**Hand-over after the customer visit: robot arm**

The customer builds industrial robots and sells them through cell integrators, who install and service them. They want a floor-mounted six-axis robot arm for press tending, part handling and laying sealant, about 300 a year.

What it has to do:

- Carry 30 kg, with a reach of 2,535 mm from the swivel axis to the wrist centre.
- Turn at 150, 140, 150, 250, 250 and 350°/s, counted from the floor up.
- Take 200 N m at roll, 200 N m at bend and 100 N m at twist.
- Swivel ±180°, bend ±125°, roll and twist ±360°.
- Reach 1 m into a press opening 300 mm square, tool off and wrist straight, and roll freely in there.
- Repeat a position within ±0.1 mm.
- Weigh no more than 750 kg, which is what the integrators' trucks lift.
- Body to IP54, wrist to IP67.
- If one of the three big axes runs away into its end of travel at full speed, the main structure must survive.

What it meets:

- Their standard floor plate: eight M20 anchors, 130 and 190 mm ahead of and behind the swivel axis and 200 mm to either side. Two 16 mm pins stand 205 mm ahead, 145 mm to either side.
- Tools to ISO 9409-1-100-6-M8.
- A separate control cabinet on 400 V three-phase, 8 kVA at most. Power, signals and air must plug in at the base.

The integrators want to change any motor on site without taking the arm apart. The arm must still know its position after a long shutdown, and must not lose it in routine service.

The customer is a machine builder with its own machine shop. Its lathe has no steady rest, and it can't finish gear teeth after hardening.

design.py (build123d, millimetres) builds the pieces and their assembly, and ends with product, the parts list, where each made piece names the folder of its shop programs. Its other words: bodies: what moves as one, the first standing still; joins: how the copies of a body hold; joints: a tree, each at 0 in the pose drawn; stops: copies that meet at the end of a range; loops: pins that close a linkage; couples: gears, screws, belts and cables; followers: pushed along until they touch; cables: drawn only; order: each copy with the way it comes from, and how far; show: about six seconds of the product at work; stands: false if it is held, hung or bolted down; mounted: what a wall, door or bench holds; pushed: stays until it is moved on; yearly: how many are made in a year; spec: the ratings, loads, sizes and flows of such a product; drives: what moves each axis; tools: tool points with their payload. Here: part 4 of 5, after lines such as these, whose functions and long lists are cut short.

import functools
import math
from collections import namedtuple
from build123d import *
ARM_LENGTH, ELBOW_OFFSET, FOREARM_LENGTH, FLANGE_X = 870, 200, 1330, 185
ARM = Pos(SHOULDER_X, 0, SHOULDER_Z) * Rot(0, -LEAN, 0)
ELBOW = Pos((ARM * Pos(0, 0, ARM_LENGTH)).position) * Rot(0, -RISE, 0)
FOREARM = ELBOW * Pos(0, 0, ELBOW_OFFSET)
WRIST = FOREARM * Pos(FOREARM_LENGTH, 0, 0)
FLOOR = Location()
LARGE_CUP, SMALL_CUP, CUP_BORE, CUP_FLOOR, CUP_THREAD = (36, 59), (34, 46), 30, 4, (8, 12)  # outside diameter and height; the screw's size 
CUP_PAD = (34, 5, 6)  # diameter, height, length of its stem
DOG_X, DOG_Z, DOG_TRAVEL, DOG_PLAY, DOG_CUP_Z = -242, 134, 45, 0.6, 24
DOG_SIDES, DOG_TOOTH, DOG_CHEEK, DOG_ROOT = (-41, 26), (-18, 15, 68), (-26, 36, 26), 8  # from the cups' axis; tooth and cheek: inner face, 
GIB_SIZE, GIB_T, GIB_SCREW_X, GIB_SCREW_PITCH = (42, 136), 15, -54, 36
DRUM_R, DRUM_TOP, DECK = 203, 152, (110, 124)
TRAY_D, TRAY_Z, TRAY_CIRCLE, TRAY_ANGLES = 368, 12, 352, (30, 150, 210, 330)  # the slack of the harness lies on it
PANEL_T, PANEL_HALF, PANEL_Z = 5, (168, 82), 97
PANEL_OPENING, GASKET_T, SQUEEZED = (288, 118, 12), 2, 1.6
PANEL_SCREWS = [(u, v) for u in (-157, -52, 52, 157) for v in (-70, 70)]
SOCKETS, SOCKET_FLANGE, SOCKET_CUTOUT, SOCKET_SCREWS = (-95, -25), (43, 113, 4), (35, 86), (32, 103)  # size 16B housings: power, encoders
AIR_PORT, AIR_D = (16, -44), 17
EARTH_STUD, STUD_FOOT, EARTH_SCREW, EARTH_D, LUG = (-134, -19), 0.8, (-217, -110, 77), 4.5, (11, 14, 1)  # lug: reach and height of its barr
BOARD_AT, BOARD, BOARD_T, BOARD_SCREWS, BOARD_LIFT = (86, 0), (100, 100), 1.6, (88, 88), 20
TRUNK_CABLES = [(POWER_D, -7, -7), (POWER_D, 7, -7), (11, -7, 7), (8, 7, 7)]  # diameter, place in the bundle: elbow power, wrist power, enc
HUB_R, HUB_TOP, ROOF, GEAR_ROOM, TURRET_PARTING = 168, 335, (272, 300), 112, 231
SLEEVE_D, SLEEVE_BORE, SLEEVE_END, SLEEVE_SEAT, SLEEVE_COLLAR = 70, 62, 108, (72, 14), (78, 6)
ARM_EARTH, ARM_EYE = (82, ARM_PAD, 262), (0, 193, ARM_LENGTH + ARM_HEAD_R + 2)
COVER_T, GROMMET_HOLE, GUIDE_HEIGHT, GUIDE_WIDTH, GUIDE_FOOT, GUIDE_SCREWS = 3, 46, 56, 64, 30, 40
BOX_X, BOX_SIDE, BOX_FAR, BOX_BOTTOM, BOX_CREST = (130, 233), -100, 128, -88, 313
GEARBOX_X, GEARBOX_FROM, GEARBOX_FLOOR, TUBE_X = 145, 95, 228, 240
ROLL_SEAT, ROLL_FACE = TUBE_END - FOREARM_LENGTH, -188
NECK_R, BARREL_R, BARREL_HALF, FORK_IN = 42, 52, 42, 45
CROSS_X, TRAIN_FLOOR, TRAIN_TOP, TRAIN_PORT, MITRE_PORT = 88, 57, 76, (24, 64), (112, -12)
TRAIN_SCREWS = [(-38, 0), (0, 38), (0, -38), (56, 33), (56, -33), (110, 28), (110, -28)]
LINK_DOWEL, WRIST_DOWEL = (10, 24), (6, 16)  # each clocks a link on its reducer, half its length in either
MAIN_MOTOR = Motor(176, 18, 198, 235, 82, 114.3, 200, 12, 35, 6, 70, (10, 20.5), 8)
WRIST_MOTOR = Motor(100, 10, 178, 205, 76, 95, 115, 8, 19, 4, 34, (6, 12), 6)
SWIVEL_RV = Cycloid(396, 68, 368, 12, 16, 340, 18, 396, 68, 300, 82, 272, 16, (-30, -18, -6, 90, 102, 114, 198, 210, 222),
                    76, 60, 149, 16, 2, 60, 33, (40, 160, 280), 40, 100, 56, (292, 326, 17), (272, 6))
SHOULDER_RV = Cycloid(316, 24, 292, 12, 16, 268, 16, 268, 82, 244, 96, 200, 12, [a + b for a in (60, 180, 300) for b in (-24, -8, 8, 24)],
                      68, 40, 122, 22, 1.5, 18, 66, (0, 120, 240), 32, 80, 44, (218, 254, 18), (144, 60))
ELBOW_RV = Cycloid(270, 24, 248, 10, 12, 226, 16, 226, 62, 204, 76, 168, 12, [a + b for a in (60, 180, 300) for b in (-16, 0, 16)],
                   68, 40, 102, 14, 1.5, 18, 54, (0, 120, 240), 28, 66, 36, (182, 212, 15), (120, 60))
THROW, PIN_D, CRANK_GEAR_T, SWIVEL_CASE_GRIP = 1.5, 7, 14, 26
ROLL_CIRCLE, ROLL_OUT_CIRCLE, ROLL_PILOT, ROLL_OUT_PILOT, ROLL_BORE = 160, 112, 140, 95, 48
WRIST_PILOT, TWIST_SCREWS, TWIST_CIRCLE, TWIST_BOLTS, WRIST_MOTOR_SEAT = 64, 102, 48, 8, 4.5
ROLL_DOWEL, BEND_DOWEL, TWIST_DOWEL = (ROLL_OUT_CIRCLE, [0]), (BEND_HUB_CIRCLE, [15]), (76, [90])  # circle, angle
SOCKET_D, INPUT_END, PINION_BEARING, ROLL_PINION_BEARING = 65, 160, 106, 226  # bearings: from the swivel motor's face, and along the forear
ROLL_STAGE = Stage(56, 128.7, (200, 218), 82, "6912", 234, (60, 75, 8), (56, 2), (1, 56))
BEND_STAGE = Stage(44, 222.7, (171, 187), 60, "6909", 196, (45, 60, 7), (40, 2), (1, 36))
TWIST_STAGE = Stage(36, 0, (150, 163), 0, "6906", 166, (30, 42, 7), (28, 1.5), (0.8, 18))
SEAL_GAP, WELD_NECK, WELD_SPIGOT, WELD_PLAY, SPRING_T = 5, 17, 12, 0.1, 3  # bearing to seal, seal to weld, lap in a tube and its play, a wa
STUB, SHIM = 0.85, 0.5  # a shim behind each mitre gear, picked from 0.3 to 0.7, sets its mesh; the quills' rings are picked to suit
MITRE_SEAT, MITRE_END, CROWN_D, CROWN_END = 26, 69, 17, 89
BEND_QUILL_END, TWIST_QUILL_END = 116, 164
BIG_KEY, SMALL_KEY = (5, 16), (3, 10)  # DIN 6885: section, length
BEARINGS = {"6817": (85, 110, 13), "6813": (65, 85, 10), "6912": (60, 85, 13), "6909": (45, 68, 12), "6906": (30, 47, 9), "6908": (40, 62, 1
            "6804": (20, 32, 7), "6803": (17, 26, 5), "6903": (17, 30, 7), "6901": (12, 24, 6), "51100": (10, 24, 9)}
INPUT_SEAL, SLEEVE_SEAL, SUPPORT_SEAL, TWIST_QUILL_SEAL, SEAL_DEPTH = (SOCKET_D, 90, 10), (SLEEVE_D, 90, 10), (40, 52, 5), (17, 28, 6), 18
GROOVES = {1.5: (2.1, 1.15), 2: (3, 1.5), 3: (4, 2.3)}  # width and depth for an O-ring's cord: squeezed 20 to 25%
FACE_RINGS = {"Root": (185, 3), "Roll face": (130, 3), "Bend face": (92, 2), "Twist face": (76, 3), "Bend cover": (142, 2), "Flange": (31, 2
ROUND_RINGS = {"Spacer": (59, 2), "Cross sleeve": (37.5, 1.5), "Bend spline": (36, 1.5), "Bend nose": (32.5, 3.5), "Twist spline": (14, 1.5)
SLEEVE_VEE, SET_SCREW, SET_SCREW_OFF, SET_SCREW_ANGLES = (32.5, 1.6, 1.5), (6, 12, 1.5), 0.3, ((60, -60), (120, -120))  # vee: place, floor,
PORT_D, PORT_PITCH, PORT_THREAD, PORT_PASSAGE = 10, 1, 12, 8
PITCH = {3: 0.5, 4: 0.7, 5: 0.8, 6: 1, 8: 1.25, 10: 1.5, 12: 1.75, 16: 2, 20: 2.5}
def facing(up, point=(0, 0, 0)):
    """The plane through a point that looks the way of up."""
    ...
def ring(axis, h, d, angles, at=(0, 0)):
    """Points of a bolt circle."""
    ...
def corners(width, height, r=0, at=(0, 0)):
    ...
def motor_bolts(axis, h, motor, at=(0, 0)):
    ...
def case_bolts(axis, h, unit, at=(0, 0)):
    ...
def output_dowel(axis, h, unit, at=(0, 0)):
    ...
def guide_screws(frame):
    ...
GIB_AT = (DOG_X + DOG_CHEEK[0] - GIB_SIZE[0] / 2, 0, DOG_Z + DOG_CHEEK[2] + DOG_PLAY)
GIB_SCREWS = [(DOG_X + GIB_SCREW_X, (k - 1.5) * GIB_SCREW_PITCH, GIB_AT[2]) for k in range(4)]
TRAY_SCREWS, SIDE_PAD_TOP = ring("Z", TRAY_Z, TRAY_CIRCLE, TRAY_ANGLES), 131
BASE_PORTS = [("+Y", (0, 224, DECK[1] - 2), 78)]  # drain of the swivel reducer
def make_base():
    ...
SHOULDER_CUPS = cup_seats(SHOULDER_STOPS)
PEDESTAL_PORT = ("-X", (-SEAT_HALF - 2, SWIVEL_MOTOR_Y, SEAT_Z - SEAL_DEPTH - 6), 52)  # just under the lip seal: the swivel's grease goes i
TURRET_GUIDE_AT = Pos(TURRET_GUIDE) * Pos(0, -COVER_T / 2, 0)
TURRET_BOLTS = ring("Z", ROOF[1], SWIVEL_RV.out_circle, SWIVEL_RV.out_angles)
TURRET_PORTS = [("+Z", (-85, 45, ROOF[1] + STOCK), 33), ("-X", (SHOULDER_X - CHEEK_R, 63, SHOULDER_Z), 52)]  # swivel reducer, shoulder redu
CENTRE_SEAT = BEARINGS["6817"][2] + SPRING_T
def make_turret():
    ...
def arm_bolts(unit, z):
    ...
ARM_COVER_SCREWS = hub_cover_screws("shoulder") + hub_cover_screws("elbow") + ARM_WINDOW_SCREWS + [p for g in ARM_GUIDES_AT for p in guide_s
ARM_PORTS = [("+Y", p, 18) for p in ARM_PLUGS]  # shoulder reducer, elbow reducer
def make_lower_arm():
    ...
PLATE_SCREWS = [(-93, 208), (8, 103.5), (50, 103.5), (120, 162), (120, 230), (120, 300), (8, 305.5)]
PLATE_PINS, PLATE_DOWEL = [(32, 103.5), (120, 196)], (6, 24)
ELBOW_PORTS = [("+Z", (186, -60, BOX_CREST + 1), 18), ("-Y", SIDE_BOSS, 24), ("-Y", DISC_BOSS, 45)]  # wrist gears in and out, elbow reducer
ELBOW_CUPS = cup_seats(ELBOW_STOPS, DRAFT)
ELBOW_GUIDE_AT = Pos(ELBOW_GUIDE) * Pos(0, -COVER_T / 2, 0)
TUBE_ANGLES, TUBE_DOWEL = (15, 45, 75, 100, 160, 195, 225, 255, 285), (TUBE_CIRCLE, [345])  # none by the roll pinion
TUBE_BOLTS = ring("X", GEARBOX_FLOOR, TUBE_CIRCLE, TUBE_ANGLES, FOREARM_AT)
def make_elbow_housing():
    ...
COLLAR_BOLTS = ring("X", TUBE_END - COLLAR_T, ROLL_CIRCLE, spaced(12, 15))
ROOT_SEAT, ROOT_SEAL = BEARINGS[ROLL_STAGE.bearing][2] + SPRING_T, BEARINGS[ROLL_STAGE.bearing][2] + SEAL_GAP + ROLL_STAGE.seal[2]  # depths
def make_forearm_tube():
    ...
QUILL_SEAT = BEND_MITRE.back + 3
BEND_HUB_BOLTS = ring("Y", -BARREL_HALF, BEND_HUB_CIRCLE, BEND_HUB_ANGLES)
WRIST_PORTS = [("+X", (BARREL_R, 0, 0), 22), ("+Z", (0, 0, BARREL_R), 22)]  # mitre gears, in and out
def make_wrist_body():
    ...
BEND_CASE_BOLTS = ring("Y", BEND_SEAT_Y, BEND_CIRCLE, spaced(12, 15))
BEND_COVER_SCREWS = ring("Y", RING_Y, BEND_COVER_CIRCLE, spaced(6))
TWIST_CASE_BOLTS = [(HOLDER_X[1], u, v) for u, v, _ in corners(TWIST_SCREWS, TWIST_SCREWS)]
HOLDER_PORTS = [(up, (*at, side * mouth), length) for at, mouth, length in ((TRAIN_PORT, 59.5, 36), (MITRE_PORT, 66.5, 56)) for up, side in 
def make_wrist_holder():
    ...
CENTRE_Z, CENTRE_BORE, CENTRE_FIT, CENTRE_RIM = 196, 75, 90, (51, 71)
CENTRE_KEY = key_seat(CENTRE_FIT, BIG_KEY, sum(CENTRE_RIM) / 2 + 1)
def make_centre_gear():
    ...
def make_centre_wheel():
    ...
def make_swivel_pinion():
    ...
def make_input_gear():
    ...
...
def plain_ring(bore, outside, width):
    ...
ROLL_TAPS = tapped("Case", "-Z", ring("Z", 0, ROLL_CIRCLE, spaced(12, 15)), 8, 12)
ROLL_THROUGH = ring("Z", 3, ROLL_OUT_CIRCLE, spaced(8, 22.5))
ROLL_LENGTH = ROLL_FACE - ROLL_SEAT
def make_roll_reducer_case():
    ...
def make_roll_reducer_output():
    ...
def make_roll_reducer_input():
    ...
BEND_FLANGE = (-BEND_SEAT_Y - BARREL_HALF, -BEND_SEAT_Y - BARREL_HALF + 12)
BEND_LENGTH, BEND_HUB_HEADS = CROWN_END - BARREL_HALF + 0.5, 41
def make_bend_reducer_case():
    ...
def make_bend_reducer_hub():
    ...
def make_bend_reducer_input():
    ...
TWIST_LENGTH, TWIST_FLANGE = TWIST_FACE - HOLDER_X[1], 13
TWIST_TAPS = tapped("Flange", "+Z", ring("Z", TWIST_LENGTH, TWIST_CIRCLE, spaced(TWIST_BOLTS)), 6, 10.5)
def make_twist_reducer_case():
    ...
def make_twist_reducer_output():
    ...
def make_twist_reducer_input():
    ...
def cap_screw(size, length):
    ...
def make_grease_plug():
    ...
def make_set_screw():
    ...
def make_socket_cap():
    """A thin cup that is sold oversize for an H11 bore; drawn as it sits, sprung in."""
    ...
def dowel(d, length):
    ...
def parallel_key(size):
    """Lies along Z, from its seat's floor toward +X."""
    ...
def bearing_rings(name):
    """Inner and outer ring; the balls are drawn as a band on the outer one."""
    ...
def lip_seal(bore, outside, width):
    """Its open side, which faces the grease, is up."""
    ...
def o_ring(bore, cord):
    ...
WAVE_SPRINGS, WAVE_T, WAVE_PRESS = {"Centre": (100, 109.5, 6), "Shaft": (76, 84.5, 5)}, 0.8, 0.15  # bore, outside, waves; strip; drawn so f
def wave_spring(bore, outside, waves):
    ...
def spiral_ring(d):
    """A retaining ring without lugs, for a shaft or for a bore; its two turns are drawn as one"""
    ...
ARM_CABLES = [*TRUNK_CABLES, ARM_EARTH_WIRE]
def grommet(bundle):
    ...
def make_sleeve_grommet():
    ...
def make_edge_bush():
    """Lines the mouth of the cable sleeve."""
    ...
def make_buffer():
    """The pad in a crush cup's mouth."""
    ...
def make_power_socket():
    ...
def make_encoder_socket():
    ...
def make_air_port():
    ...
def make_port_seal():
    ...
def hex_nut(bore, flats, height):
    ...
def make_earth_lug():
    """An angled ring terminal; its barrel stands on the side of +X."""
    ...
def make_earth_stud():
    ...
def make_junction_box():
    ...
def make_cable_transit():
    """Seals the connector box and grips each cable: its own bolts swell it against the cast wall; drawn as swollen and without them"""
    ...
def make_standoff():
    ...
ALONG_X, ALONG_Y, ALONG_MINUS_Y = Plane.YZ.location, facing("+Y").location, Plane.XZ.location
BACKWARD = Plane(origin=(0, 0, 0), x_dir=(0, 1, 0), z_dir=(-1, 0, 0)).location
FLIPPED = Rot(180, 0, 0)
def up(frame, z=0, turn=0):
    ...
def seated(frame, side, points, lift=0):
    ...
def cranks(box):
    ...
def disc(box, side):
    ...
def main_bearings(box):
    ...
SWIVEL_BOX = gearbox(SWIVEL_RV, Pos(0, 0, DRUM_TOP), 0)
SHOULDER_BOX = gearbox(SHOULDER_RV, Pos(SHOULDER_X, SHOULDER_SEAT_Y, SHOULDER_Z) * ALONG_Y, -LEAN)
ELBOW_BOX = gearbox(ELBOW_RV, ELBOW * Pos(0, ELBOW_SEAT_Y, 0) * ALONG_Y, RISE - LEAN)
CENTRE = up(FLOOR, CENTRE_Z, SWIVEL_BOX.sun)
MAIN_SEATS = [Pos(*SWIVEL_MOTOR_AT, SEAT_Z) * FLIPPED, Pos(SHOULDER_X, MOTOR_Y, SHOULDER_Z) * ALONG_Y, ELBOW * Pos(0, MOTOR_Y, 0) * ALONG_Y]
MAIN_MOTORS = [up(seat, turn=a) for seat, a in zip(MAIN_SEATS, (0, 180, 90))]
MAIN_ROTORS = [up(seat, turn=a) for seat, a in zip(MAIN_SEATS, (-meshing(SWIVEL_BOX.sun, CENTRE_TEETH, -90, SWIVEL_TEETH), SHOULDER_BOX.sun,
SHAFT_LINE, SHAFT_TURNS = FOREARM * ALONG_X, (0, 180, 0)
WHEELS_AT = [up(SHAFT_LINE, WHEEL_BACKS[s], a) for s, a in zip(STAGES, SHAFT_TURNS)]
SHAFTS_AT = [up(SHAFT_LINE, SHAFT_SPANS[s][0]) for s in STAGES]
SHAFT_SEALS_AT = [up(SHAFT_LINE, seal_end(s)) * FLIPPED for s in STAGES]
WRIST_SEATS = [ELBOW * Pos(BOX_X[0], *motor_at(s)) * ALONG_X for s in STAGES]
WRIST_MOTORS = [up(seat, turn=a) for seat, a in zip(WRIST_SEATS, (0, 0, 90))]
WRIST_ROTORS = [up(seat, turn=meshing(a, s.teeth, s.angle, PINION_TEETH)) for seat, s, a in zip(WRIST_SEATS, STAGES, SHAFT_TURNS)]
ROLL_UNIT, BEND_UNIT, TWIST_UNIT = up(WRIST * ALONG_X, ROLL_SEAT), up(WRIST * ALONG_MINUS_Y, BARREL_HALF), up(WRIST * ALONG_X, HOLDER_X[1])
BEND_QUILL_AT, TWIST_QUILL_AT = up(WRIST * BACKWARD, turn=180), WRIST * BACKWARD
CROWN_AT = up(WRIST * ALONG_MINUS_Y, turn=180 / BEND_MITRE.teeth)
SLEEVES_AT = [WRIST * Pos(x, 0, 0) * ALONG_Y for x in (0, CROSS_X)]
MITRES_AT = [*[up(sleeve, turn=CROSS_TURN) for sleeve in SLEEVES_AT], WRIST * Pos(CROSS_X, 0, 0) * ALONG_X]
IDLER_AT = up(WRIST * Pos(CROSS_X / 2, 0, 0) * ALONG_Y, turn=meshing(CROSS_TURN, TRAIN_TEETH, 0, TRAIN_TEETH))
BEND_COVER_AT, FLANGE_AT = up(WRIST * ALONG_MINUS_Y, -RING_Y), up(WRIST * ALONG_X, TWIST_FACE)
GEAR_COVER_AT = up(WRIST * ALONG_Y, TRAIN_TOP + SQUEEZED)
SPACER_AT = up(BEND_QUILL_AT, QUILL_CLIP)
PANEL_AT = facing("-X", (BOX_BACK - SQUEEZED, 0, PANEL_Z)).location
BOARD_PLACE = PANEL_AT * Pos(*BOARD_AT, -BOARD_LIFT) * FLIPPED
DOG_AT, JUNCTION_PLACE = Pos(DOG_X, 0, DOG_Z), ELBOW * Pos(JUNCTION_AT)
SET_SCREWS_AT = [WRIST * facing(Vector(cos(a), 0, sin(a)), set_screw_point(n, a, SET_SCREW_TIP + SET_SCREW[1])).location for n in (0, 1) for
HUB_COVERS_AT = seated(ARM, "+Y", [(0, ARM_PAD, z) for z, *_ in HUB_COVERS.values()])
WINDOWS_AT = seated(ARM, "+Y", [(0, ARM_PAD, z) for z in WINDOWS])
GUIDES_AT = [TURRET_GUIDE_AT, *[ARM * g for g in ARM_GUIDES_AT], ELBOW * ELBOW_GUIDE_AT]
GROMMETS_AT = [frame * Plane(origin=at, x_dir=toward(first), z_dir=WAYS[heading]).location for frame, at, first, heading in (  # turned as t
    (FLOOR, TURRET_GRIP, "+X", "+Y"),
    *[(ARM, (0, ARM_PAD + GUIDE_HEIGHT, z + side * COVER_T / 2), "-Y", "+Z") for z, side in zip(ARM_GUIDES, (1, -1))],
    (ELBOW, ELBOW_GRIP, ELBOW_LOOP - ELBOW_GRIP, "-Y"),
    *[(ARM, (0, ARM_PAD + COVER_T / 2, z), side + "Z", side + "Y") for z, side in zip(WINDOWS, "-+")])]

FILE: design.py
PLUGS_AT = [place for frame, ports in ((FLOOR, BASE_PORTS), (FLOOR, TURRET_PORTS), (ARM, ARM_PORTS), (ELBOW, ELBOW_PORTS), (WRIST, WRIST_PORTS), (WRIST, HOLDER_PORTS), (FLOOR, [PEDESTAL_PORT]))
            for side, mouth, _ in ports for place in seated(frame, side, [mouth], -1)]
DOG_CUPS_AT = [DOG_AT * facing(side, (0, y, DOG_CUP_Z)).location for side, y in (("-Y", -DOG_TOOTH[1]), ("+Y", DOG_TOOTH[1]))]
SHOULDER_CUPS_AT, ELBOW_CUPS_AT = [seat.location for seat in SHOULDER_CUPS], [ELBOW * seat.location for seat in ELBOW_CUPS]
LINK_DOWELS_AT = [at for box in (SWIVEL_BOX, SHOULDER_BOX, ELBOW_BOX) for at in seated(box.carrier, "+Z", output_dowel("Z", box.unit.face, box.unit), -LINK_DOWEL[1] / 2)]
WRIST_DOWELS_AT = [at for frame, height, dowel in ((SHAFT_LINE, TUBE_X, TUBE_DOWEL), (ROLL_UNIT, ROLL_LENGTH, ROLL_DOWEL), (BEND_UNIT, 0, BEND_DOWEL), (FLANGE_AT, 0, TWIST_DOWEL))
                   for at in seated(frame, "+Z", ring("Z", height, *dowel), -WRIST_DOWEL[1] / 2)]
AIR_PORT_AT = PANEL_AT * Pos(*AIR_PORT, PANEL_T + SQUEEZED)
LUGS_AT = [up(facing("-X", EARTH_SCREW).location, turn=-90), up(PANEL_AT * Pos(*EARTH_STUD, -STUD_FOOT) * FLIPPED, turn=90), up(ARM * facing("+Y", ARM_EARTH).location, turn=90)]
EARTH_WASHER = (6.4, 11, 0.7)
BIG_KEYS, SMALL_KEYS = [CENTRE * Pos(CENTRE_KEY.floor), CROWN_AT * Pos(CROWN_KEY.floor)], [at * Pos(MITRE_KEY.floor) for at in MITRES_AT]
BIG_WASHER, SMALL_WASHER = (6.6, 22, 2), (5.3, 15, 1.2)
BIG_WASHERS = [*[up(at, PINION_FLOOR) for at in WRIST_ROTORS[1:]], up(CROWN_AT, BARREL_HALF + BEND_LENGTH)]
SMALL_WASHERS = [*[up(at, MITRE_END) for at in MITRES_AT], up(IDLER_AT, IDLER_BEARING[1])]
SHIMS = {"Mitre": (12, 15, [up(at, MITRE_SEAT) for at in MITRES_AT]), "Crown": (CROWN_D, 24, [up(CROWN_AT, BARREL_HALF)]),  # shaft, outside, the faces that they lie against
         "Bend": (40, 46, [up(BEND_QUILL_AT, QUILL_SEAT)]), "Twist": (20, 23, [up(TWIST_QUILL_AT, QUILL_BEARINGS[0])])}
# The floors of the face rings' grooves; Z points out of the groove
RING_FLOORS = {
    "Root": [up(FOREARM * ALONG_X, TUBE_X - GROOVES[3][1])], "Roll face": [up(WRIST * BACKWARD, -ROLL_FACE - GROOVES[3][1])], "Bend face": [up(BEND_UNIT, -GROOVES[2][1])],
    "Twist face": [up(TWIST_UNIT, -GROOVES[3][1])], "Bend cover": [up(BEND_COVER_AT, GROOVES[2][1]) * FLIPPED], "Flange": [up(FLANGE_AT, -GROOVES[2][1])],
    "Wrist motor": [up(at, WRIST_MOTOR_SEAT) * FLIPPED for at in WRIST_SEATS],
}


def flange_bolts(place, motor):
    return seated(place, "-Z", motor_bolts("Z", -motor.flange, motor))


# Socket cap screws: size, length, body, places
SCREWS = {
    "Swivel case bolt": (12, 45, "base", seated(SWIVEL_BOX.case, "+Z", case_bolts("Z", SWIVEL_CASE_GRIP, SWIVEL_RV))),
    "Gib screw": (12, 35, "base", seated(FLOOR, "+Z", GIB_SCREWS, GIB_T)),
    "Cup screw": (CUP_THREAD[0], CUP_FLOOR + CUP_THREAD[1], None, [up(at, CUP_FLOOR) for at in DOG_CUPS_AT + SHOULDER_CUPS_AT + ELBOW_CUPS_AT]),
    "Panel screw": (6, 16, "base", seated(PANEL_AT, "+Z", [(*p, PANEL_T) for p in PANEL_SCREWS])),
    "Socket screw": (4, 12, "base", seated(PANEL_AT, "+Z", SOCKET_HOLES, SQUEEZED + 5)),
    "Hatch screw": (4, 10, "base", seated(PANEL_AT, "+Z", HATCH_HOLES, SQUEEZED + COVER_T)),
    "Earth screw": (6, 10, None, [up(at, LUG[2] + EARTH_WASHER[2]) for at in LUGS_AT[::2]]),
    "Tray screw": (6, 12, "base", seated(FLOOR, "-Z", TRAY_SCREWS, COVER_T)),
    "Board screw": (3, 6, "base", seated(BOARD_PLACE, "+Z", [(u, v, BOARD_T) for u, v, _ in corners(*BOARD_SCREWS)])),
    "Turret bolt": (16, 90, "turret", seated(FLOOR, "+Z", TURRET_BOLTS)),
    "Swivel motor bolt": (12, 35, "turret", flange_bolts(MAIN_MOTORS[0], MAIN_MOTOR)),
    "Shoulder motor bolt": (12, 35, "turret", flange_bolts(MAIN_MOTORS[1], MAIN_MOTOR)),
    "Shoulder case bolt": (12, 40, "turret", seated(SHOULDER_BOX.case, "+Z", case_bolts("Z", SHOULDER_RV.flange_t, SHOULDER_RV))),
    "Turret guide screw": (6, 12, "turret", seated(FLOOR, "+Z", guide_screws(TURRET_GUIDE_AT), COVER_T)),
    "Shoulder output bolt": (12, 45, "lower arm", seated(ARM, "+Y", arm_bolts(SHOULDER_RV, 0))),
    "Elbow output bolt": (12, 45, "lower arm", seated(ARM, "+Y", arm_bolts(ELBOW_RV, ARM_LENGTH))),
    "Arm cover screw": (6, 12, "lower arm", seated(ARM, "+Y", ARM_COVER_SCREWS, COVER_T)),
    "Elbow case bolt": (10, 40, "forearm", seated(ELBOW_BOX.case, "+Z", case_bolts("Z", ELBOW_RV.flange_t, ELBOW_RV))),
    "Elbow motor bolt": (12, 40, "forearm", flange_bolts(MAIN_MOTORS[2], MAIN_MOTOR)),
    "Tube bolt": (8, 25, "forearm", seated(ELBOW, "-X", TUBE_BOLTS)),
    "Elbow guide screw": (6, 12, "forearm", seated(ELBOW, "+Z", guide_screws(ELBOW_GUIDE_AT), COVER_T)),
    "Motor plate screw": (6, 20, "forearm", seated(ELBOW, "-X", [(BOX_X[0] + 7, *p) for p in PLATE_SCREWS])),
    "Wrist motor bolt": (8, 20, "forearm", [p for at in WRIST_MOTORS for p in flange_bolts(at, WRIST_MOTOR)]),
    "Junction screw": (5, 12, "forearm", seated(ELBOW, "-X", JUNCTION_SCREWS, 4)),
    "Collar bolt": (8, 40, "forearm", seated(FOREARM, "-X", COLLAR_BOLTS)),
    "Roll output bolt": (8, 60, "wrist body", seated(ROLL_UNIT, "-Z", ROLL_THROUGH)),
    "Bend hub bolt": (6, 50, "wrist body", seated(WRIST, "-Y", BEND_HUB_BOLTS, BEND_HUB_HEADS)),
    "Bend case bolt": (5, 20, "wrist holder", seated(WRIST, "-Y", BEND_CASE_BOLTS, BEND_FLANGE[1] - BEND_FLANGE[0])),
    "Bend cover screw": (4, 20, "wrist holder", seated(WRIST, "-Y", BEND_COVER_SCREWS, 11)),
    "Gear cover screw": (4, 12, "wrist holder", seated(WRIST, "+Y", [(u, TRAIN_TOP, v) for u, v in TRAIN_SCREWS], SQUEEZED + COVER_T)),
    "Twist case bolt": (8, 25, "wrist holder", seated(WRIST, "+X", TWIST_CASE_BOLTS, TWIST_FLANGE)),
    "Flange screw": (6, 20, "flange", seated(FLANGE_AT, "+Z", FLANGE_SCREWS)),
    "Input gear screw": (8, 110, None, [up(at, INPUT_END) for at in MAIN_ROTORS]),
    "Roll pinion screw": (6, 25, "roll rotor", [up(WRIST_ROTORS[0], ROLL_PINION_SCREW)]),
    "Pinion screw": (6, 16, None, [up(at, BIG_WASHER[2]) for at in BIG_WASHERS[:2]]),
    "Crown screw": (6, 12, "bend crown", [up(BIG_WASHERS[2], BIG_WASHER[2])]),
    "Mitre screw": (5, 10, None, [up(at, SMALL_WASHER[2]) for at in SMALL_WASHERS[:3]]),
    "Idler screw": (5, 10, "wrist holder", [up(SMALL_WASHERS[3], SMALL_WASHER[2])]),
}

# Ball bearings: place, what is in the inner ring, what is round the outer ring, and the ring that is a sliding fit, if one is
BALL_BEARINGS = {
    "6817": [(up(CENTRE, 2), "Centre gear-1", "Swivel carrier-1", "Outer"), (up(CENTRE, ROOF[0] - CENTRE_Z), "Centre gear-1", "Turret-1", "Outer")],
    "6813": [(up(MAIN_ROTORS[0], PINION_BEARING), "Swivel pinion-1", "Turret-1", "Inner")],
    "6903": [(up(WRIST_ROTORS[0], ROLL_PINION_BEARING - BOX_X[0]), "Roll pinion-1", "Elbow housing-1", "Outer")],
    **{stage.bearing: [(up(SHAFT_LINE, stage.seat), *seats, "Outer")]
       for stage, seats in zip(STAGES, (("Roll wheel-1", "Forearm tube-1"), ("Bend wheel-1", "Roll wheel-1"), ("Twist wheel-1", "Bend wheel-1")))},
    "51100": [(up(SHAFT_LINE, THRUST_SEAT), "Twist wheel-1", "Motor plate-1", "Outer")],
    "6908": [(up(BEND_QUILL_AT, QUILL_SEAT + k * BEARINGS["6908"][2]), "Bend quill-1", "Wrist body-1", "Outer") for k in (0, 1)],
    "6808": [(up(SLEEVES_AT[0], FORK_IN + SUPPORT_SEAL[2]), "Cross sleeve-1", "Wrist holder-1", None)],
    "6804": [(up(TWIST_QUILL_AT, QUILL_BEARINGS[0]), "Twist quill-1", "Bend quill-1", None)],
    "6803": [(up(TWIST_QUILL_AT, QUILL_BEARINGS[1]), "Twist quill-1", "Bend quill-1", "Outer")],
    "6901": [*[(up(SLEEVES_AT[k], z), f"Mitre shaft-{k + 1}", f"Cross sleeve-{k + 1}", "Outer") for k in (0, 1) for z in CROSS_BEARINGS],
             (up(IDLER_AT, IDLER_BEARING[0]), "Idler pin-1", "Idler gear-1", "Inner")],
}


def shims(name):
    shaft, outside, faces = SHIMS[name]
    return [(up(face, -SHIM), plain_ring(shaft + 0.1, outside, SHIM)) for face in faces]


def screws(name):
    size, length, _, places = SCREWS[name]
    return [(place, cap_screw(size, length)) for place in places]


def face_rings(name):
    bore, cord = FACE_RINGS[name]
    return [(up(floor, GROOVES[cord][1] / 2), o_ring(bore, cord)) for floor in RING_FLOORS[name]]


def rings(name, side):
    return [(place, bearing_rings(name)[side]) for place, *_ in BALL_BEARINGS[name]]


if __name__ == "__main__":
    main_stator, main_rotor, main_brake, main_encoder = [part(MAIN_MOTOR) for part in (motor_stator, motor_rotor, motor_brake, motor_encoder)]
    wrist_stator, wrist_rotor, wrist_brake, wrist_encoder = [part(WRIST_MOTOR) for part in (motor_stator, motor_rotor, motor_brake, motor_encoder)]
    swivel_crank, shoulder_crank, elbow_crank = [rv_crank(unit) for unit in (SWIVEL_RV, SHOULDER_RV, ELBOW_RV)]
    swivel_bearing, shoulder_bearing, elbow_bearing = [rv_bearing(unit) for unit in (SWIVEL_RV, SHOULDER_RV, ELBOW_RV)]
    input_gear, mitre_shaft, train_gear, cross_sleeve = make_input_gear(), make_mitre_shaft(), make_train_gear(), make_cross_sleeve()
    window_cover, cable_guide, socket_gasket, standoff, grease_plug = make_window_cover(), make_cable_guide(), make_socket_gasket(), make_standoff(), make_grease_plug()
    input_seal, plate_dowel, link_dowel, wrist_dowel = lip_seal(*INPUT_SEAL), dowel(*PLATE_DOWEL), dowel(*LINK_DOWEL), dowel(*WRIST_DOWEL)
    crush_cup, small_crush_cup, buffer, set_screw, sleeve_ring = make_crush_cup(), make_small_crush_cup(), make_buffer(), make_set_screw(), o_ring(*ROUND_RINGS["Cross sleeve"])
    earth_lug, earth_washer, bearing_spacer, arm_grommet, trunk_grommet = make_earth_lug(), plain_ring(*EARTH_WASHER), make_bearing_spacer(), grommet(ARM_CABLES), grommet(TRUNK_CABLES)
    big_key, small_key, big_washer, small_washer = parallel_key(BIG_KEY), parallel_key(SMALL_KEY), plain_ring(*BIG_WASHER), plain_ring(*SMALL_WASHER)
    assembly = Compound(children=[
        FLOOR * make_base(),  # Base-1
        DOG_AT * make_swivel_dog(),  # Swivel dog-1
        Pos(GIB_AT) * make_dog_gib(),  # Dog gib-1
        *[place * crush_cup for place in DOG_CUPS_AT + SHOULDER_CUPS_AT],  # Crush cup
        *[up(place, LARGE_CUP[1]) * buffer for place in DOG_CUPS_AT],  # Dog buffer
        Pos(0, 0, TRAY_Z - COVER_T) * make_floor_tray(),  # Floor tray-1
        PANEL_AT * make_connector_panel(),  # Connector panel-1
        PANEL_AT * Pos(0, 0, -(GASKET_T + SQUEEZED) / 2) * make_panel_gasket(),  # Panel gasket-1
        *[PANEL_AT * Pos(u, 0, PANEL_T - (GASKET_T - SQUEEZED) / 2) * socket_gasket for u in SOCKETS],  # Socket gasket
        PANEL_AT * Pos(SOCKETS[0], 0, PANEL_T + SQUEEZED) * make_power_socket(),  # Power socket-1
        PANEL_AT * Pos(SOCKETS[1], 0, PANEL_T + SQUEEZED) * make_encoder_socket(),  # Encoder socket-1
        PANEL_AT * Pos(*AIR_PORT, PANEL_T - (GASKET_T - SQUEEZED) / 2) * make_port_seal(),  # Port seal-1
        AIR_PORT_AT * make_air_port(),  # Air port-1
        up(AIR_PORT_AT, -PANEL_T - SQUEEZED - 8) * hex_nut(16, 24, 8),  # Port nut-1
        up(LUGS_AT[1], -STUD_FOOT) * make_earth_stud(),  # Earth stud-1
        *[place * earth_washer for place in LUGS_AT],  # Earth washer
        *[up(place, EARTH_WASHER[2]) * earth_lug for place in LUGS_AT],  # Earth lug
        up(LUGS_AT[1], EARTH_WASHER[2] + LUG[2]) * hex_nut(6, 10, 5.2),  # Earth nut-1
        *[PANEL_AT * Pos(*p, PANEL_T) * FLIPPED * standoff for p in BOARD_HOLES],  # Standoff
        BOARD_PLACE * make_battery_board(),  # Battery board-1
        PANEL_AT * Pos(*BOARD_AT, PANEL_T - (GASKET_T - SQUEEZED) / 2) * make_hatch_gasket(),  # Hatch gasket-1
        PANEL_AT * Pos(*BOARD_AT, PANEL_T + SQUEEZED) * make_battery_hatch(),  # Battery hatch-1
        FLOOR * make_cable_transit(),  # Cable transit-1
        Pos(0, 0, DECK[1] - 11) * lip_seal(*SLEEVE_SEAL),  # Sleeve seal-1
        SWIVEL_BOX.case * rv_case(SWIVEL_RV),  # Swivel case-1
        SWIVEL_BOX.carrier * rv_carrier(SWIVEL_RV),  # Swivel carrier-1
        *[place * swivel_crank for place in cranks(SWIVEL_BOX)],  # Swivel crank
        disc(SWIVEL_BOX, 1) * rv_disc(SWIVEL_RV, 1),  # Swivel inner disc-1
        disc(SWIVEL_BOX, -1) * rv_disc(SWIVEL_RV, -1),  # Swivel outer disc-1
        *[place * swivel_bearing for place in main_bearings(SWIVEL_BOX)],  # Swivel main bearing
        up(SWIVEL_BOX.case, -9) * o_ring(SWIVEL_RV.pilot_d - 5, 3),  # Swivel O-ring-1
        CENTRE * make_centre_gear(),  # Centre gear-1
        CENTRE * make_centre_wheel(),  # Centre wheel-1

        Pos(0, 0, ROOF[0] + CENTRE_SEAT - SPRING_T) * wave_spring(*WAVE_SPRINGS["Centre"]),  # Centre spring-1
        FLOOR * make_turret(),  # Turret-1
        Pos(0, 0, ROOF[1]) * make_cable_sleeve(),  # Cable sleeve-1
        Pos(0, 0, ROOF[1] + SLEEVE_COLLAR[1]) * make_sleeve_grommet(),  # Sleeve grommet-1
        Pos(0, 0, SLEEVE_END) * make_edge_bush(),  # Edge bush-1
        *[up(place, LARGE_CUP[1]) * buffer for place in SHOULDER_CUPS_AT],  # Shoulder buffer
        *[place * link_dowel for place in LINK_DOWELS_AT],  # Link dowel
        *[place * main_stator for place in MAIN_MOTORS],  # Main motor stator
        *[place * main_rotor for place in MAIN_ROTORS],  # Main motor rotor
        *[place * main_brake for place in MAIN_MOTORS],  # Main motor brake
        *[place * main_encoder for place in MAIN_MOTORS],  # Main motor encoder
        *[up(place, SEAL_DEPTH - INPUT_SEAL[2]) * input_seal for place in MAIN_SEATS],  # Input seal
        MAIN_ROTORS[0] * make_swivel_pinion(),  # Swivel pinion-1
        *[place * input_gear for place in MAIN_ROTORS[1:]],  # Input gear
        SHOULDER_BOX.case * rv_case(SHOULDER_RV),  # Shoulder case-1
        SHOULDER_BOX.carrier * rv_carrier(SHOULDER_RV),  # Shoulder carrier-1
        *[place * shoulder_crank for place in cranks(SHOULDER_BOX)],  # Shoulder crank
        disc(SHOULDER_BOX, 1) * rv_disc(SHOULDER_RV, 1),  # Shoulder inner disc-1
        disc(SHOULDER_BOX, -1) * rv_disc(SHOULDER_RV, -1),  # Shoulder outer disc-1
        *[place * shoulder_bearing for place in main_bearings(SHOULDER_BOX)],  # Shoulder main bearing
        up(SHOULDER_BOX.case, -9) * o_ring(SHOULDER_RV.pilot_d - 5, 3),  # Shoulder O-ring-1
        ARM * make_lower_arm(),  # Lower arm-1
        HUB_COVERS_AT[0] * make_shoulder_cover(),  # Shoulder cover-1
        HUB_COVERS_AT[1] * make_elbow_cover(),  # Elbow cover-1
        *[place * window_cover for place in WINDOWS_AT],  # Window cover
        *[place * cable_guide for place in GUIDES_AT],  # Cable guide
        *[place * arm_grommet for place in GROMMETS_AT[:2]],  # Shoulder grommet
        *[place * trunk_grommet for place in GROMMETS_AT[2:]],  # Grommet
        *[place * grease_plug for place in PLUGS_AT],  # Grease plug
        ELBOW_BOX.case * rv_case(ELBOW_RV),  # Elbow case-1
        ELBOW_BOX.carrier * rv_carrier(ELBOW_RV),  # Elbow carrier-1
        *[place * elbow_crank for place in cranks(ELBOW_BOX)],  # Elbow crank
        disc(ELBOW_BOX, 1) * rv_disc(ELBOW_RV, 1),  # Elbow inner disc-1
        disc(ELBOW_BOX, -1) * rv_disc(ELBOW_RV, -1),  # Elbow outer disc-1
        *[place * elbow_bearing for place in main_bearings(ELBOW_BOX)],  # Elbow main bearing
        up(ELBOW_BOX.case, -9) * o_ring(ELBOW_RV.pilot_d - 5, 3),  # Elbow O-ring-1
        ELBOW * make_elbow_housing(),  # Elbow housing-1
        *[place * small_crush_cup for place in ELBOW_CUPS_AT],  # Small crush cup
        *[up(place, SMALL_CUP[1]) * buffer for place in ELBOW_CUPS_AT],  # Elbow buffer
        ELBOW * make_motor_plate(),  # Motor plate-1
        *[place * plate_dowel for place in seated(ELBOW, "-X", [(GEARBOX_X, *p) for p in PLATE_PINS], -9)],  # Plate dowel
        JUNCTION_PLACE * make_junction_box(),  # Junction box-1
        *[place * wrist_stator for place in WRIST_MOTORS],  # Wrist motor stator
        *[place * wrist_rotor for place in WRIST_ROTORS],  # Wrist motor rotor
        *[place * wrist_brake for place in WRIST_MOTORS],  # Wrist motor brake
        *[place * wrist_encoder for place in WRIST_MOTORS],  # Wrist motor encoder
        WRIST_ROTORS[0] * make_roll_pinion(),  # Roll pinion-1
        WRIST_ROTORS[1] * make_bend_pinion(),  # Bend pinion-1
        WRIST_ROTORS[2] * make_twist_pinion(),  # Twist pinion-1
        WHEELS_AT[0] * make_roll_wheel(),  # Roll wheel-1
        WHEELS_AT[1] * make_bend_wheel(),  # Bend wheel-1
        WHEELS_AT[2] * make_twist_wheel(),  # Twist wheel-1
        SHAFTS_AT[0] * make_roll_shaft(),  # Roll shaft-1
        SHAFTS_AT[1] * make_bend_shaft(),  # Bend shaft-1
        SHAFTS_AT[2] * make_twist_shaft(),  # Twist shaft-1
        up(SHAFT_LINE, ROLL_SPLINE_X) * make_roll_spline(),  # Roll spline-1
        BEND_QUILL_AT * make_bend_socket(),  # Bend socket-1
        TWIST_QUILL_AT * make_twist_socket(),  # Twist socket-1
        up(BEND_QUILL_AT, sum(BEND_GROOVE) / 2) * o_ring(*ROUND_RINGS["Bend nose"]),  # Bend nose O-ring-1
        up(TWIST_QUILL_AT, TWIST_WELD + 4) * make_socket_cap(),  # Socket cap-1
        SHAFT_SEALS_AT[0] * lip_seal(*ROLL_STAGE.seal),  # Roll shaft seal-1
        SHAFT_SEALS_AT[1] * lip_seal(*BEND_STAGE.seal),  # Bend shaft seal-1
        SHAFT_SEALS_AT[2] * lip_seal(*TWIST_STAGE.seal),  # Twist shaft seal-1
        up(SHAFT_LINE, ROLL_STAGE.seat + ROOT_SEAT - SPRING_T) * wave_spring(*WAVE_SPRINGS["Shaft"]),  # Shaft spring-1
        *[place * wrist_dowel for place in WRIST_DOWELS_AT],  # Wrist dowel
        FOREARM * make_forearm_tube(),  # Forearm tube-1
        ROLL_UNIT * make_roll_reducer_case(),  # Roll case-1
        ROLL_UNIT * make_roll_reducer_output(),  # Roll output-1
        ROLL_UNIT * make_roll_reducer_input(),  # Roll input-1
        up(ROLL_UNIT, -4.5) * o_ring(ROLL_PILOT - 3, 2),  # Roll O-ring-1
        WRIST * make_wrist_body(),  # Wrist body-1
        BEND_QUILL_AT * make_bend_quill(),  # Bend quill-1
        SPACER_AT * spiral_ring(40),  # Bend clip-1
        SPACER_AT * make_quill_spacer(),  # Quill spacer-1
        up(SPACER_AT, sum(SPACER_GROOVE) / 2) * o_ring(*ROUND_RINGS["Spacer"]),  # Spacer O-ring-1
        up(BEND_QUILL_AT, BEND_RING) * o_ring(*ROUND_RINGS["Bend spline"]),  # Bend spline O-ring-1
        up(SPACER_AT, SPACER_SEAL) * FLIPPED * lip_seal(*SUPPORT_SEAL),  # Bend quill seal-1
        CROWN_AT * make_bend_crown(),  # Bend crown-1
        BEND_UNIT * make_bend_reducer_case(),  # Bend case-1
        BEND_UNIT * make_bend_reducer_hub(),  # Bend hub-1
        up(CROWN_AT, BARREL_HALF) * make_bend_reducer_input(),  # Bend input-1
        up(BEND_UNIT, 13.5) * o_ring(113, 2),  # Bend O-ring-1
        WRIST * make_wrist_holder(),  # Wrist holder-1
        BEND_COVER_AT * make_bend_cover(),  # Bend cover-1
        TWIST_QUILL_AT * make_twist_quill(),  # Twist quill-1
        up(TWIST_QUILL_AT, TWIST_CLIP) * spiral_ring(17),  # Twist clip-1
        up(TWIST_QUILL_AT, BEND_QUILL_END) * FLIPPED * lip_seal(*TWIST_QUILL_SEAL),  # Twist quill seal-1
        up(TWIST_QUILL_AT, TWIST_RING) * o_ring(*ROUND_RINGS["Twist spline"]),  # Twist spline O-ring-1
        *[place * mitre_shaft for place in MITRES_AT],  # Mitre shaft
        *[place * cross_sleeve for place in SLEEVES_AT],  # Cross sleeve
        *[up(place, SLEEVE_RING) * sleeve_ring for place in SLEEVES_AT],  # Cross sleeve O-ring
        *[place * set_screw for place in SET_SCREWS_AT],  # Set screw
        *[place * bearing_spacer for place in MITRES_AT[:2]],  # Bearing spacer
        *[place * train_gear for place in MITRES_AT[:2]],  # Train gear
        IDLER_AT * make_idler_gear(),  # Idler gear-1
        IDLER_AT * make_idler_pin(),  # Idler pin-1
        up(IDLER_AT, IDLER_BEARING[1]) * spiral_ring(24),  # Idler clip-1
        up(SLEEVES_AT[0], FORK_IN) * lip_seal(*SUPPORT_SEAL),  # Support seal-1
        up(GEAR_COVER_AT, -(GASKET_T + SQUEEZED) / 2) * make_gear_gasket(),  # Gear gasket-1
        GEAR_COVER_AT * make_gear_cover(),  # Gear cover-1
        TWIST_UNIT * make_twist_reducer_case(),  # Twist case-1
        TWIST_UNIT * make_twist_reducer_output(),  # Twist output-1
        TWIST_UNIT * make_twist_reducer_input(),  # Twist input-1
        FLANGE_AT * make_tool_flange(),  # Tool flange-1
        *[place * seal for place, seal in face_rings("Root")],  # Root O-ring
        *[place * seal for place, seal in face_rings("Roll face")],  # Roll face O-ring
        *[place * seal for place, seal in face_rings("Bend face")],  # Bend face O-ring
        *[place * seal for place, seal in face_rings("Twist face")],  # Twist face O-ring
        *[place * seal for place, seal in face_rings("Bend cover")],  # Bend cover O-ring
        *[place * seal for place, seal in face_rings("Flange")],  # Flange O-ring
        *[place * seal for place, seal in face_rings("Wrist motor")],  # Wrist motor O-ring
        *[place * big_key for place in BIG_KEYS],  # Big key
        *[place * small_key for place in SMALL_KEYS],  # Small key
        *[place * big_washer for place in BIG_WASHERS],  # Big washer
        *[place * small_washer for place in SMALL_WASHERS],  # Small washer
        *[place * shim for place, shim in shims("Mitre")],  # Mitre shim
        *[place * shim for place, shim in shims("Crown")],  # Crown shim
        *[place * shim for place, shim in shims("Bend")],  # Bend shim
        *[place * shim for place, shim in shims("Twist")],  # Twist shim
        *[place * race for place, race in rings("6817", 0)],  # Inner ring 6817
        *[place * race for place, race in rings("6817", 1)],  # Outer ring 6817
        *[place * race for place, race in rings("6813", 0)],  # Inner ring 6813
        *[place * race for place, race in rings("6813", 1)],  # Outer ring 6813
        *[place * race for place, race in rings("6903", 0)],  # Inner ring 6903
        *[place * race for place, race in rings("6903", 1)],  # Outer ring 6903
        *[place * race for place, race in rings("6912", 0)],  # Inner ring 6912
        *[place * race for place, race in rings("6912", 1)],  # Outer ring 6912
        *[place * race for place, race in rings("6909", 0)],  # Inner ring 6909
        *[place * race for place, race in rings("6909", 1)],  # Outer ring 6909
        *[place * race for place, race in rings("6906", 0)],  # Inner ring 6906
        *[place * race for place, race in rings("6906", 1)],  # Outer ring 6906
        *[place * race for place, race in rings("51100", 0)],  # Inner ring 51100
        *[place * race for place, race in rings("51100", 1)],  # Outer ring 51100
        *[place * race for place, race in rings("6908", 0)],  # Inner ring 6908
        *[place * race for place, race in rings("6908", 1)],  # Outer ring 6908
        *[place * race for place, race in rings("6808", 0)],  # Inner ring 6808
        *[place * race for place, race in rings("6808", 1)],  # Outer ring 6808
        *[place * race for place, race in rings("6804", 0)],  # Inner ring 6804
        *[place * race for place, race in rings("6804", 1)],  # Outer ring 6804
        *[place * race for place, race in rings("6803", 0)],  # Inner ring 6803
        *[place * race for place, race in rings("6803", 1)],  # Outer ring 6803
        *[place * race for place, race in rings("6901", 0)],  # Inner ring 6901
        *[place * race for place, race in rings("6901", 1)],  # Outer ring 6901
        *[place * screw for place, screw in screws("Swivel case bolt")],  # Swivel case bolt
        *[place * screw for place, screw in screws("Gib screw")],  # Gib screw
        *[place * screw for place, screw in screws("Cup screw")],  # Cup screw
        *[place * screw for place, screw in screws("Panel screw")],  # Panel screw
        *[place * screw for place, screw in screws("Socket screw")],  # Socket screw
        *[place * screw for place, screw in screws("Hatch screw")],  # Hatch screw
        *[place * screw for place, screw in screws("Earth screw")],  # Earth screw
        *[place * screw for place, screw in screws("Tray screw")],  # Tray screw
        *[place * screw for place, screw in screws("Board screw")],  # Board screw
        *[place * screw for place, screw in screws("Turret bolt")],  # Turret bolt
        *[place * screw for place, screw in screws("Swivel motor bolt")],  # Swivel motor bolt
        *[place * screw for place, screw in screws("Shoulder motor bolt")],  # Shoulder motor bolt
        *[place * screw for place, screw in screws("Shoulder case bolt")],  # Shoulder case bolt
        *[place * screw for place, screw in screws("Turret guide screw")],  # Turret guide screw
        *[place * screw for place, screw in screws("Shoulder output bolt")],  # Shoulder output bolt
        *[place * screw for place, screw in screws("Elbow output bolt")],  # Elbow output bolt
        *[place * screw for place, screw in screws("Arm cover screw")],  # Arm cover screw
        *[place * screw for place, screw in screws("Elbow case bolt")],  # Elbow case bolt
        *[place * screw for place, screw in screws("Elbow motor bolt")],  # Elbow motor bolt
        *[place * screw for place, screw in screws("Tube bolt")],  # Tube bolt
        *[place * screw for place, screw in screws("Elbow guide screw")],  # Elbow guide screw
        *[place * screw for place, screw in screws("Motor plate screw")],  # Motor plate screw
        *[place * screw for place, screw in screws("Wrist motor bolt")],  # Wrist motor bolt
        *[place * screw for place, screw in screws("Junction screw")],  # Junction screw
        *[place * screw for place, screw in screws("Collar bolt")],  # Collar bolt
        *[place * screw for place, screw in screws("Roll output bolt")],  # Roll output bolt
        *[place * screw for place, screw in screws("Bend hub bolt")],  # Bend hub bolt
        *[place * screw for place, screw in screws("Bend case bolt")],  # Bend case bolt
        *[place * screw for place, screw in screws("Bend cover screw")],  # Bend cover screw
        *[place * screw for place, screw in screws("Gear cover screw")],  # Gear cover screw
        *[place * screw for place, screw in screws("Twist case bolt")],  # Twist case bolt
        *[place * screw for place, screw in screws("Flange screw")],  # Flange screw
        *[place * screw for place, screw in screws("Input gear screw")],  # Input gear screw
        *[place * screw for place, screw in screws("Roll pinion screw")],  # Roll pinion screw
        *[place * screw for place, screw in screws("Pinion screw")],  # Pinion screw
        *[place * screw for place, screw in screws("Crown screw")],  # Crown screw
        *[place * screw for place, screw in screws("Mitre screw")],  # Mitre screw
        *[place * screw for place, screw in screws("Idler screw")],  # Idler screw
    ])


# ================================================================ product
def point(frame, *at):
    return [round(v, 3) for v in (frame * Pos(*at or (0, 0, 0))).position]


def way(frame, *direction):
    return [round(v, 6) for v in (frame * Pos(*direction or (0, 0, 1))).position - frame.position]


def each(name, *numbers):
    return [f"{name}-{n}" for n in numbers]


def one(*names):
    return [f"{name}-1" for name in names]


def all_screws(name):
    return each(name, *range(1, len(SCREWS[name][3]) + 1))


def bearing(name, *numbers):
    return [f"{side} ring {name}-{n}" for n in numbers for side in ("Inner", "Outer")]


def made(name, material, finish):
    return {"folder": name.lower().replace(" ", "_"), "material": material, "finish": finish}


def bought(name, grams=None, finish="steel", material="steel", **more):
    return {"bought": name, "finish": finish, "material": material, **({"grams": grams} if grams else {}), **more}


WHITE, DARK = "#e6e5df paint", "#3a3b3d paint"
IRON, LIGHT_CASTING, LIGHT_BAR, GEAR_STEEL, SHAFT_STEEL, SHEET = "ductile iron", "aluminium A356", "aluminium 6061-T6", "case-hardening steel 16MnCr5", "steel C45", "steel DC01"
MADE = {
    (IRON, WHITE): ["Base", "Lower arm"],
    ("ductile iron EN-GJS-500-14", WHITE): ["Turret"],  # its lug takes the first peak of a runaway
    (LIGHT_CASTING, WHITE): ["Elbow housing", "Forearm tube", "Wrist body", "Wrist holder"],
    (LIGHT_BAR, WHITE): ["Motor plate", "Bend cover"],
    (LIGHT_BAR, "aluminium"): ["Quill spacer"],
    (GEAR_STEEL, "steel"): ["Centre gear", "Centre wheel", "Swivel pinion", "Input gear", "Roll pinion", "Bend pinion", "Twist pinion", "Roll wheel", "Bend wheel", "Twist wheel",
                            "Roll spline", "Bend socket", "Twist socket", "Bend quill", "Bend crown", "Twist quill", "Mitre shaft", "Train gear", "Idler gear"],
    (SHAFT_STEEL, "steel"): ["Cross sleeve", "Bearing spacer", "Cable sleeve", "Idler pin"],
    ("structural steel S355", "steel"): ["Roll shaft", "Bend shaft", "Twist shaft"],
    (SHAFT_STEEL, "blackened steel"): ["Tool flange"],
    (SHEET, WHITE): ["Floor tray", "Battery hatch", "Shoulder cover", "Elbow cover", "Window cover", "Gear cover", "Cable guide"],
    ("mild steel S235", WHITE): ["Connector panel"],
    ("structural steel S355", "blackened steel"): ["Dog gib"],
    ("rubber EPDM", "black rubber"): ["Panel gasket", "Socket gasket", "Hatch gasket"],
    ("rubber NBR", "black rubber"): ["Gear gasket"],
    ("FR4", "green plastic"): ["Battery board"],
    ("alloy steel 42CrMo4", "blackened steel"): ["Swivel dog"],
    ("mild steel S235", "blackened steel"): ["Crush cup", "Small crush cup"],
}
MAIN_SERVO = "AC servo motor 5.5 kW 400 V, 26 Nm at 2000 rpm, 78 Nm peak, 3500 rpm at most, with shaft seal, 24 V brake of 35 Nm and absolute encoder"
WRIST_SERVO = "AC servo motor 1.5 kW 400 V, 4.8 Nm at 3000 rpm, 14 Nm peak, 5000 rpm at most, with shaft seal, 24 V brake of 8 Nm and absolute encoder"
ROLL_REDUCER, BEND_REDUCER, TWIST_REDUCER = [f"{kind} cycloidal reducer {rating} peak, sealed and grease-filled, with output bearing"
                                             for kind, rating in (("hollow", "36:1, 380 Nm, 950 Nm"), ("compact", "50:1, 260 Nm, 650 Nm"), ("compact", "50:1, 120 Nm, 250 Nm"))]
GEARBOXES = {  # reducer, rated torque and tilting moment, finish of the case, grams of case, carrier, crank, disc and main bearing
    "Swivel": (SWIVEL_BOX, (3100, 8800), WHITE, (21500, 28300, 800, 6200, 1450)),
    "Shoulder": (SHOULDER_BOX, (3700, 7000), "steel", (11000, 20500, 1200, 4900, 1250)),
    "Elbow": (ELBOW_BOX, (1600, 3900), "steel", (7000, 10500, 800, 2300, 720)),
}

pieces = {name: made(name, *kind) for kind, names in MADE.items() for name in names}
for size, motor, name, grams in (("Main", MAIN_MOTOR, MAIN_SERVO, (15500, 8000, 3000, 400)), ("Wrist", WRIST_MOTOR, WRIST_SERVO, (4200, 2200, 750, 250))):
    pieces |= {f"{size} motor stator": bought(name, grams[0], DARK), f"{size} motor rotor": bought(name, grams[1], threads=inside_threads(rotor_tap(motor))),
               f"{size} motor brake": bought(name, grams[2]), f"{size} motor encoder": bought(name, grams[3], DARK, "aluminium")}
for axis, (box, (torque, moment), finish, grams) in GEARBOXES.items():
    name = f"two-stage cycloidal reducer, {box.unit.pins} pins, {torque} Nm, {2.5 * torque:.0f} Nm peak, with output seal and angular-contact main bearings for {moment} Nm of tilt"
    pieces |= {f"{axis} case": bought(name, grams[0], finish), f"{axis} carrier": bought(name, grams[1], threads=inside_threads(rv_taps(box.unit))), f"{axis} crank": bought(name, grams[2]),
               f"{axis} inner disc": bought(name, grams[3]), f"{axis} outer disc": bought(name, grams[3]), f"{axis} main bearing": bought(name, grams[4]),
               f"{axis} O-ring": {"bought": f"ORING {box.unit.pilot_d - 5}x3"}}
for name, (bore, outside, width) in BEARINGS.items():
    kind = f"thrust ball bearing {name}" if name == "51100" else f"deep groove ball bearing {name} C3"  # the wider play makes up for the pressed rings
    pieces |= {f"{side} ring {name}": bought(f"{kind}, {bore} x {outside} x {width}") for side in ("Inner", "Outer")}
pieces |= {f"{name} O-ring": {"bought": f"ORING {bore}x{cord}"} for name, (bore, cord) in (FACE_RINGS | ROUND_RINGS).items()}
pieces |= {name: {"bought": f"ISO4762 M{size}x{length}"} for name, (size, length, _, _) in SCREWS.items()}
pieces |= {f"{name} seal": bought("radial shaft seal {} x {} x {}".format(*size), grams, "black rubber", "rubber NBR") for name, size, grams in (
    ("Sleeve", SLEEVE_SEAL, 38), ("Support", SUPPORT_SEAL, 6), ("Bend quill", SUPPORT_SEAL, 6), ("Twist quill", TWIST_QUILL_SEAL, 4),
    ("Roll shaft", ROLL_STAGE.seal, 22), ("Bend shaft", BEND_STAGE.seal, 15), ("Twist shaft", TWIST_STAGE.seal, 9))}
pieces |= {f"{name} shim": bought(f"shim ring {shaft} x {outside} x {SHIM}") for name, (shaft, outside, _) in SHIMS.items()}
pieces |= {f"{name} spring": bought(f"wave spring {bore} x {outside}, 5 free, 400 N at {SPRING_T}", material="spring steel", flexible=True) for name, (bore, outside, _) in WAVE_SPRINGS.items()}
pieces |= {f"{name} clip": bought(f"spiral retaining ring for a {seat}", material="spring steel", flexible=True) for name, seat in (("Bend", "40 shaft"), ("Twist", "17 shaft"), ("Idler", "24 bore"))}
pieces |= {f"{name} buffer": bought(f"polyurethane push-in pad {CUP_PAD[0]} x {CUP_PAD[1]} for a {CUP_BORE} bore, 92 Shore A", 11, "black rubber", "TPU") for name in ("Dog", "Shoulder", "Elbow")}
pieces |= {
    "Roll case": bought(ROLL_REDUCER, 3900, WHITE, threads=inside_threads(ROLL_TAPS)), "Roll output": bought(ROLL_REDUCER, 3600, WHITE), "Roll input": bought(ROLL_REDUCER, 900),
    "Bend case": bought(BEND_REDUCER, 1300), "Bend hub": bought(BEND_REDUCER, 1700), "Bend input": bought(BEND_REDUCER, 450),
    "Twist case": bought(TWIST_REDUCER, 2000, DARK), "Twist output": bought(TWIST_REDUCER, 1000, DARK, threads=inside_threads(TWIST_TAPS)), "Twist input": bought(TWIST_REDUCER, 400),
    "Roll O-ring": {"bought": f"ORING {ROLL_PILOT - 3}x2"}, "Bend O-ring": {"bought": "ORING 113x2"},
    "Input seal": bought("radial shaft seal {} x {} x {}, FKM, with dust lip".format(*INPUT_SEAL), 55, "black rubber", "rubber FKM"),  # its lip runs at up to 12 m/s
    "Set screw": bought("cone point set screw ISO 4027 M6 x 12", threads=[{"male": True, "d": SET_SCREW[0], "pitch": PITCH[SET_SCREW[0]], "from": [0, 0, 0], "to": [0, 0, -SET_SCREW[1]]}]),
    "Socket cap": bought(f"sealing cap DIN 443 {TWIST_CAP[0]}"),
    "Plate dowel": {"bought": "ISO2338 {}x{}".format(*PLATE_DOWEL)}, "Link dowel": {"bought": "ISO2338 {}x{}".format(*LINK_DOWEL)}, "Wrist dowel": {"bought": "ISO2338 {}x{}".format(*WRIST_DOWEL)},
    "Earth stud": bought("weld stud ISO 13918 PT M6 x 12", threads=[{"male": True, "d": 6, "pitch": 1, "from": [0, 0, 1.5], "to": [0, 0, 12]}]),
    "Earth nut": {"bought": "ISO4032 M6"}, "Earth washer": bought("toothed washer DIN 6797 A M6"),
    "Earth lug": bought("angled ring terminal M6 for 4 mm2 earth wire", 3, "tin", "copper"),
    "Edge bush": bought("edge protection bush for a 62 bore", 12, "black plastic", "PA6"),
    "Power socket": bought("modular rectangular socket, size 16B, 400 V, 12 poles of 40 A, 24 of 10 A and earth", 300, "grey paint", "aluminium"),
    "Encoder socket": bought("rectangular multipole signal socket, size 16B, 32 poles, 24 V 5 A", 240, "grey paint", "aluminium"),
    "Air port": bought("bulkhead union M16 x 1.5 for 8 mm air tube", 90, "brass", "brass", threads=[{"male": True, "d": 16, "pitch": 1.5, "from": [0, 0, 0], "to": [0, 0, -20]}]),
    "Port seal": bought("flat sealing ring 16 x 27 x 2", 1, "black rubber", "rubber NBR"),
    "Port nut": {"bought": "ISO4035 M16x1.5"},
    "Standoff": bought("blind self-clinching standoff M3 x 25", threads=[{"male": False, "d": 3, "pitch": 0.5, "from": [0, 0, 25], "to": [0, 0, 19]}]),
    "Grease plug": bought("taper screw plug DIN 906 M10 x 1", threads=[{"male": True, "d": PORT_D, "pitch": PORT_PITCH, "from": [0, 0, 0], "to": [0, 0, -8]}]),
    "Junction box": bought("plug distribution box 120 x 62 x 90, IP67, 400 V 35 A, with keyed M23 and M12 plugs and an air union", 1300, "#3a3b3d plastic", "PA6-GF30"),
    "Cable transit": bought("split expanding cable transit 130 x 78 for nine cables, IP54", 230, "black rubber", "rubber EPDM"),
    "Grommet": bought("split grommet 46 with grips for four cables", 14, "black rubber", "rubber CR"),
    "Shoulder grommet": bought("split grommet 46 with grips for five cables", 14, "black rubber", "rubber CR"),
    "Sleeve grommet": bought("split grommet 62 with grips for nine cables", 60, "black rubber", "rubber CR"),
    "Big key": bought("parallel key DIN 6885 A 5 x 5 x 16"), "Small key": bought("parallel key DIN 6885 A 3 x 3 x 10"),
    "Big washer": bought("washer DIN 440 M6"), "Small washer": bought("washer DIN 9021 M5"),
}


def motor_body(size, n):
    return [f"{size} motor {part}-{n}" for part in ("stator", "brake", "encoder")]


bodies = {
    "base": [*one("Base", "Floor tray", "Dog gib", "Connector panel", "Air port", "Port seal", "Port nut", "Battery board", "Cable transit", "Sleeve seal", "Swivel case", "Swivel O-ring"),
             *one("Panel gasket", "Power socket", "Encoder socket"), *each("Socket gasket", 1, 2), *each("Standoff", 1, 2, 3, 4),
             *each("Swivel main bearing", 1, 2), *one("Battery hatch", "Hatch gasket", "Earth stud", "Earth nut", "Earth screw", "Grease plug"), *each("Earth lug", 1, 2), *each("Earth washer", 1, 2)],
    "dog": [*one("Swivel dog"), *each("Crush cup", 1, 2), *each("Cup screw", 1, 2), *each("Dog buffer", 1, 2)],
    "turret": [*one("Turret", "Swivel carrier", "Link dowel", "Centre spring", "Cable sleeve", "Edge bush", "Shoulder case", "Shoulder O-ring", "Cable guide", "Shoulder grommet", "Sleeve grommet"),
               *each("Crush cup", 3, 4), *each("Cup screw", 3, 4), *each("Shoulder buffer", 1, 2), *each("Grease plug", 2, 3, 15), *each("Shoulder main bearing", 1, 2), *each("Input seal", 1, 2),
               *motor_body("Main", 1), *motor_body("Main", 2)],
    "lower arm": [*one("Lower arm", "Shoulder carrier", "Elbow carrier", "Shoulder cover", "Elbow cover"), *each("Link dowel", 2, 3), *each("Window cover", 1, 2), *each("Cable guide", 2, 3),
                  "Shoulder grommet-2", *each("Grommet", 1, 3, 4), *each("Grease plug", 4, 5), "Earth washer-3", "Earth lug-3", "Earth screw-2"],
    "forearm": [*one("Elbow housing", "Elbow case", "Elbow O-ring", "Motor plate", "Junction box", "Forearm tube", "Wrist dowel", "Shaft spring", "Roll shaft seal", "Roll case", "Roll O-ring", "Root O-ring"),
                "Input seal-3", "Cable guide-4", "Grommet-2", *each("Small crush cup", 1, 2), *each("Cup screw", 5, 6), *each("Elbow buffer", 1, 2), *each("Grease plug", 6, 7, 8), *each("Wrist motor O-ring", 1, 2, 3),
                *each("Elbow main bearing", 1, 2), *each("Plate dowel", 1, 2), *motor_body("Main", 3), *[part for n in (1, 2, 3) for part in motor_body("Wrist", n)]],
    "wrist body": [*one("Wrist body", "Roll output", "Bend hub", "Quill spacer", "Spacer O-ring", "Bend quill seal", "Cross sleeve", "Roll face O-ring", "Bend face O-ring"),
                   "Cross sleeve O-ring-1", *each("Set screw", 1, 2), *each("Wrist dowel", 2, 3), *each("Grease plug", 9, 10)],
    "wrist holder": [*one("Wrist holder", "Bend case", "Bend O-ring", "Bend cover", "Bend cover O-ring", "Gear cover", "Gear gasket", "Idler pin", "Support seal", "Twist case", "Twist face O-ring"),
                     "Cross sleeve-2", "Cross sleeve O-ring-2", *each("Set screw", 3, 4), "Small washer-4", *each("Grease plug", 11, 12, 13, 14)],
    "flange": [*one("Tool flange", "Twist output", "Flange O-ring"), "Wrist dowel-4"],
    "centre gear": one("Centre gear", "Centre wheel", "Big key"),
    "swivel rotor": one("Main motor rotor", "Swivel pinion", "Input gear screw"),
    "shoulder rotor": ["Main motor rotor-2", "Input gear-1", "Input gear screw-2"],
    "elbow rotor": ["Main motor rotor-3", "Input gear-2", "Input gear screw-3"],
    "roll rotor": one("Wrist motor rotor", "Roll pinion"),
    **{f"{axis.lower()} rotor": [f"Wrist motor rotor-{n + 1}", f"{axis} pinion-1", f"Big washer-{n}", f"Pinion screw-{n}"] for n, axis in enumerate(("Bend", "Twist"), 1)},
    "roll shaft": one("Roll shaft", "Roll wheel", "Roll spline", "Roll input", "Bend shaft seal"),
    "bend shaft": one("Bend shaft", "Bend wheel", "Bend socket", "Bend nose O-ring", "Twist shaft seal"),
    "twist shaft": one("Twist shaft", "Twist wheel", "Twist socket", "Socket cap"),
    "bend quill": one("Bend quill", "Bend shim", "Bend clip", "Bend spline O-ring", "Twist quill seal"),
    "bend crown": [*one("Bend crown", "Bend input", "Crown shim"), "Big key-2", "Big washer-3"],
    "twist quill": one("Twist quill", "Twist shim", "Twist clip", "Twist spline O-ring"),
    "first cross shaft": one("Mitre shaft", "Mitre shim", "Bearing spacer", "Small key", "Small washer", "Mitre screw"),
    "first train gear": one("Train gear"),
    "idler": one("Idler gear", "Idler clip"),
    "second cross shaft": [f"{name}-2" for name in ("Mitre shaft", "Mitre shim", "Bearing spacer", "Train gear", "Small key", "Small washer", "Mitre screw")],
    "twist input": ["Twist input-1", *[f"{name}-3" for name in ("Mitre shaft", "Mitre shim", "Small key", "Small washer", "Mitre screw")]],
}

for axis in GEARBOXES:
    bodies |= {f"{axis.lower()} crank {n}": each(f"{axis} crank", n) for n in (1, 2, 3)} | {f"{axis.lower()} {side} disc": one(f"{axis} {side} disc") for side in ("inner", "outer")}
for name, (_, _, body, _) in SCREWS.items():
    bodies.get(body, []).extend(all_screws(name))
CUPS = list(zip(each("Crush cup", 1, 2, 3, 4) + each("Small crush cup", 1, 2), [f"{axis} buffer-{n}" for axis in ("Dog", "Shoulder", "Elbow") for n in (1, 2)]))
GROMMETS = each("Shoulder grommet", 1, 2) + each("Grommet", 1, 2, 3, 4)
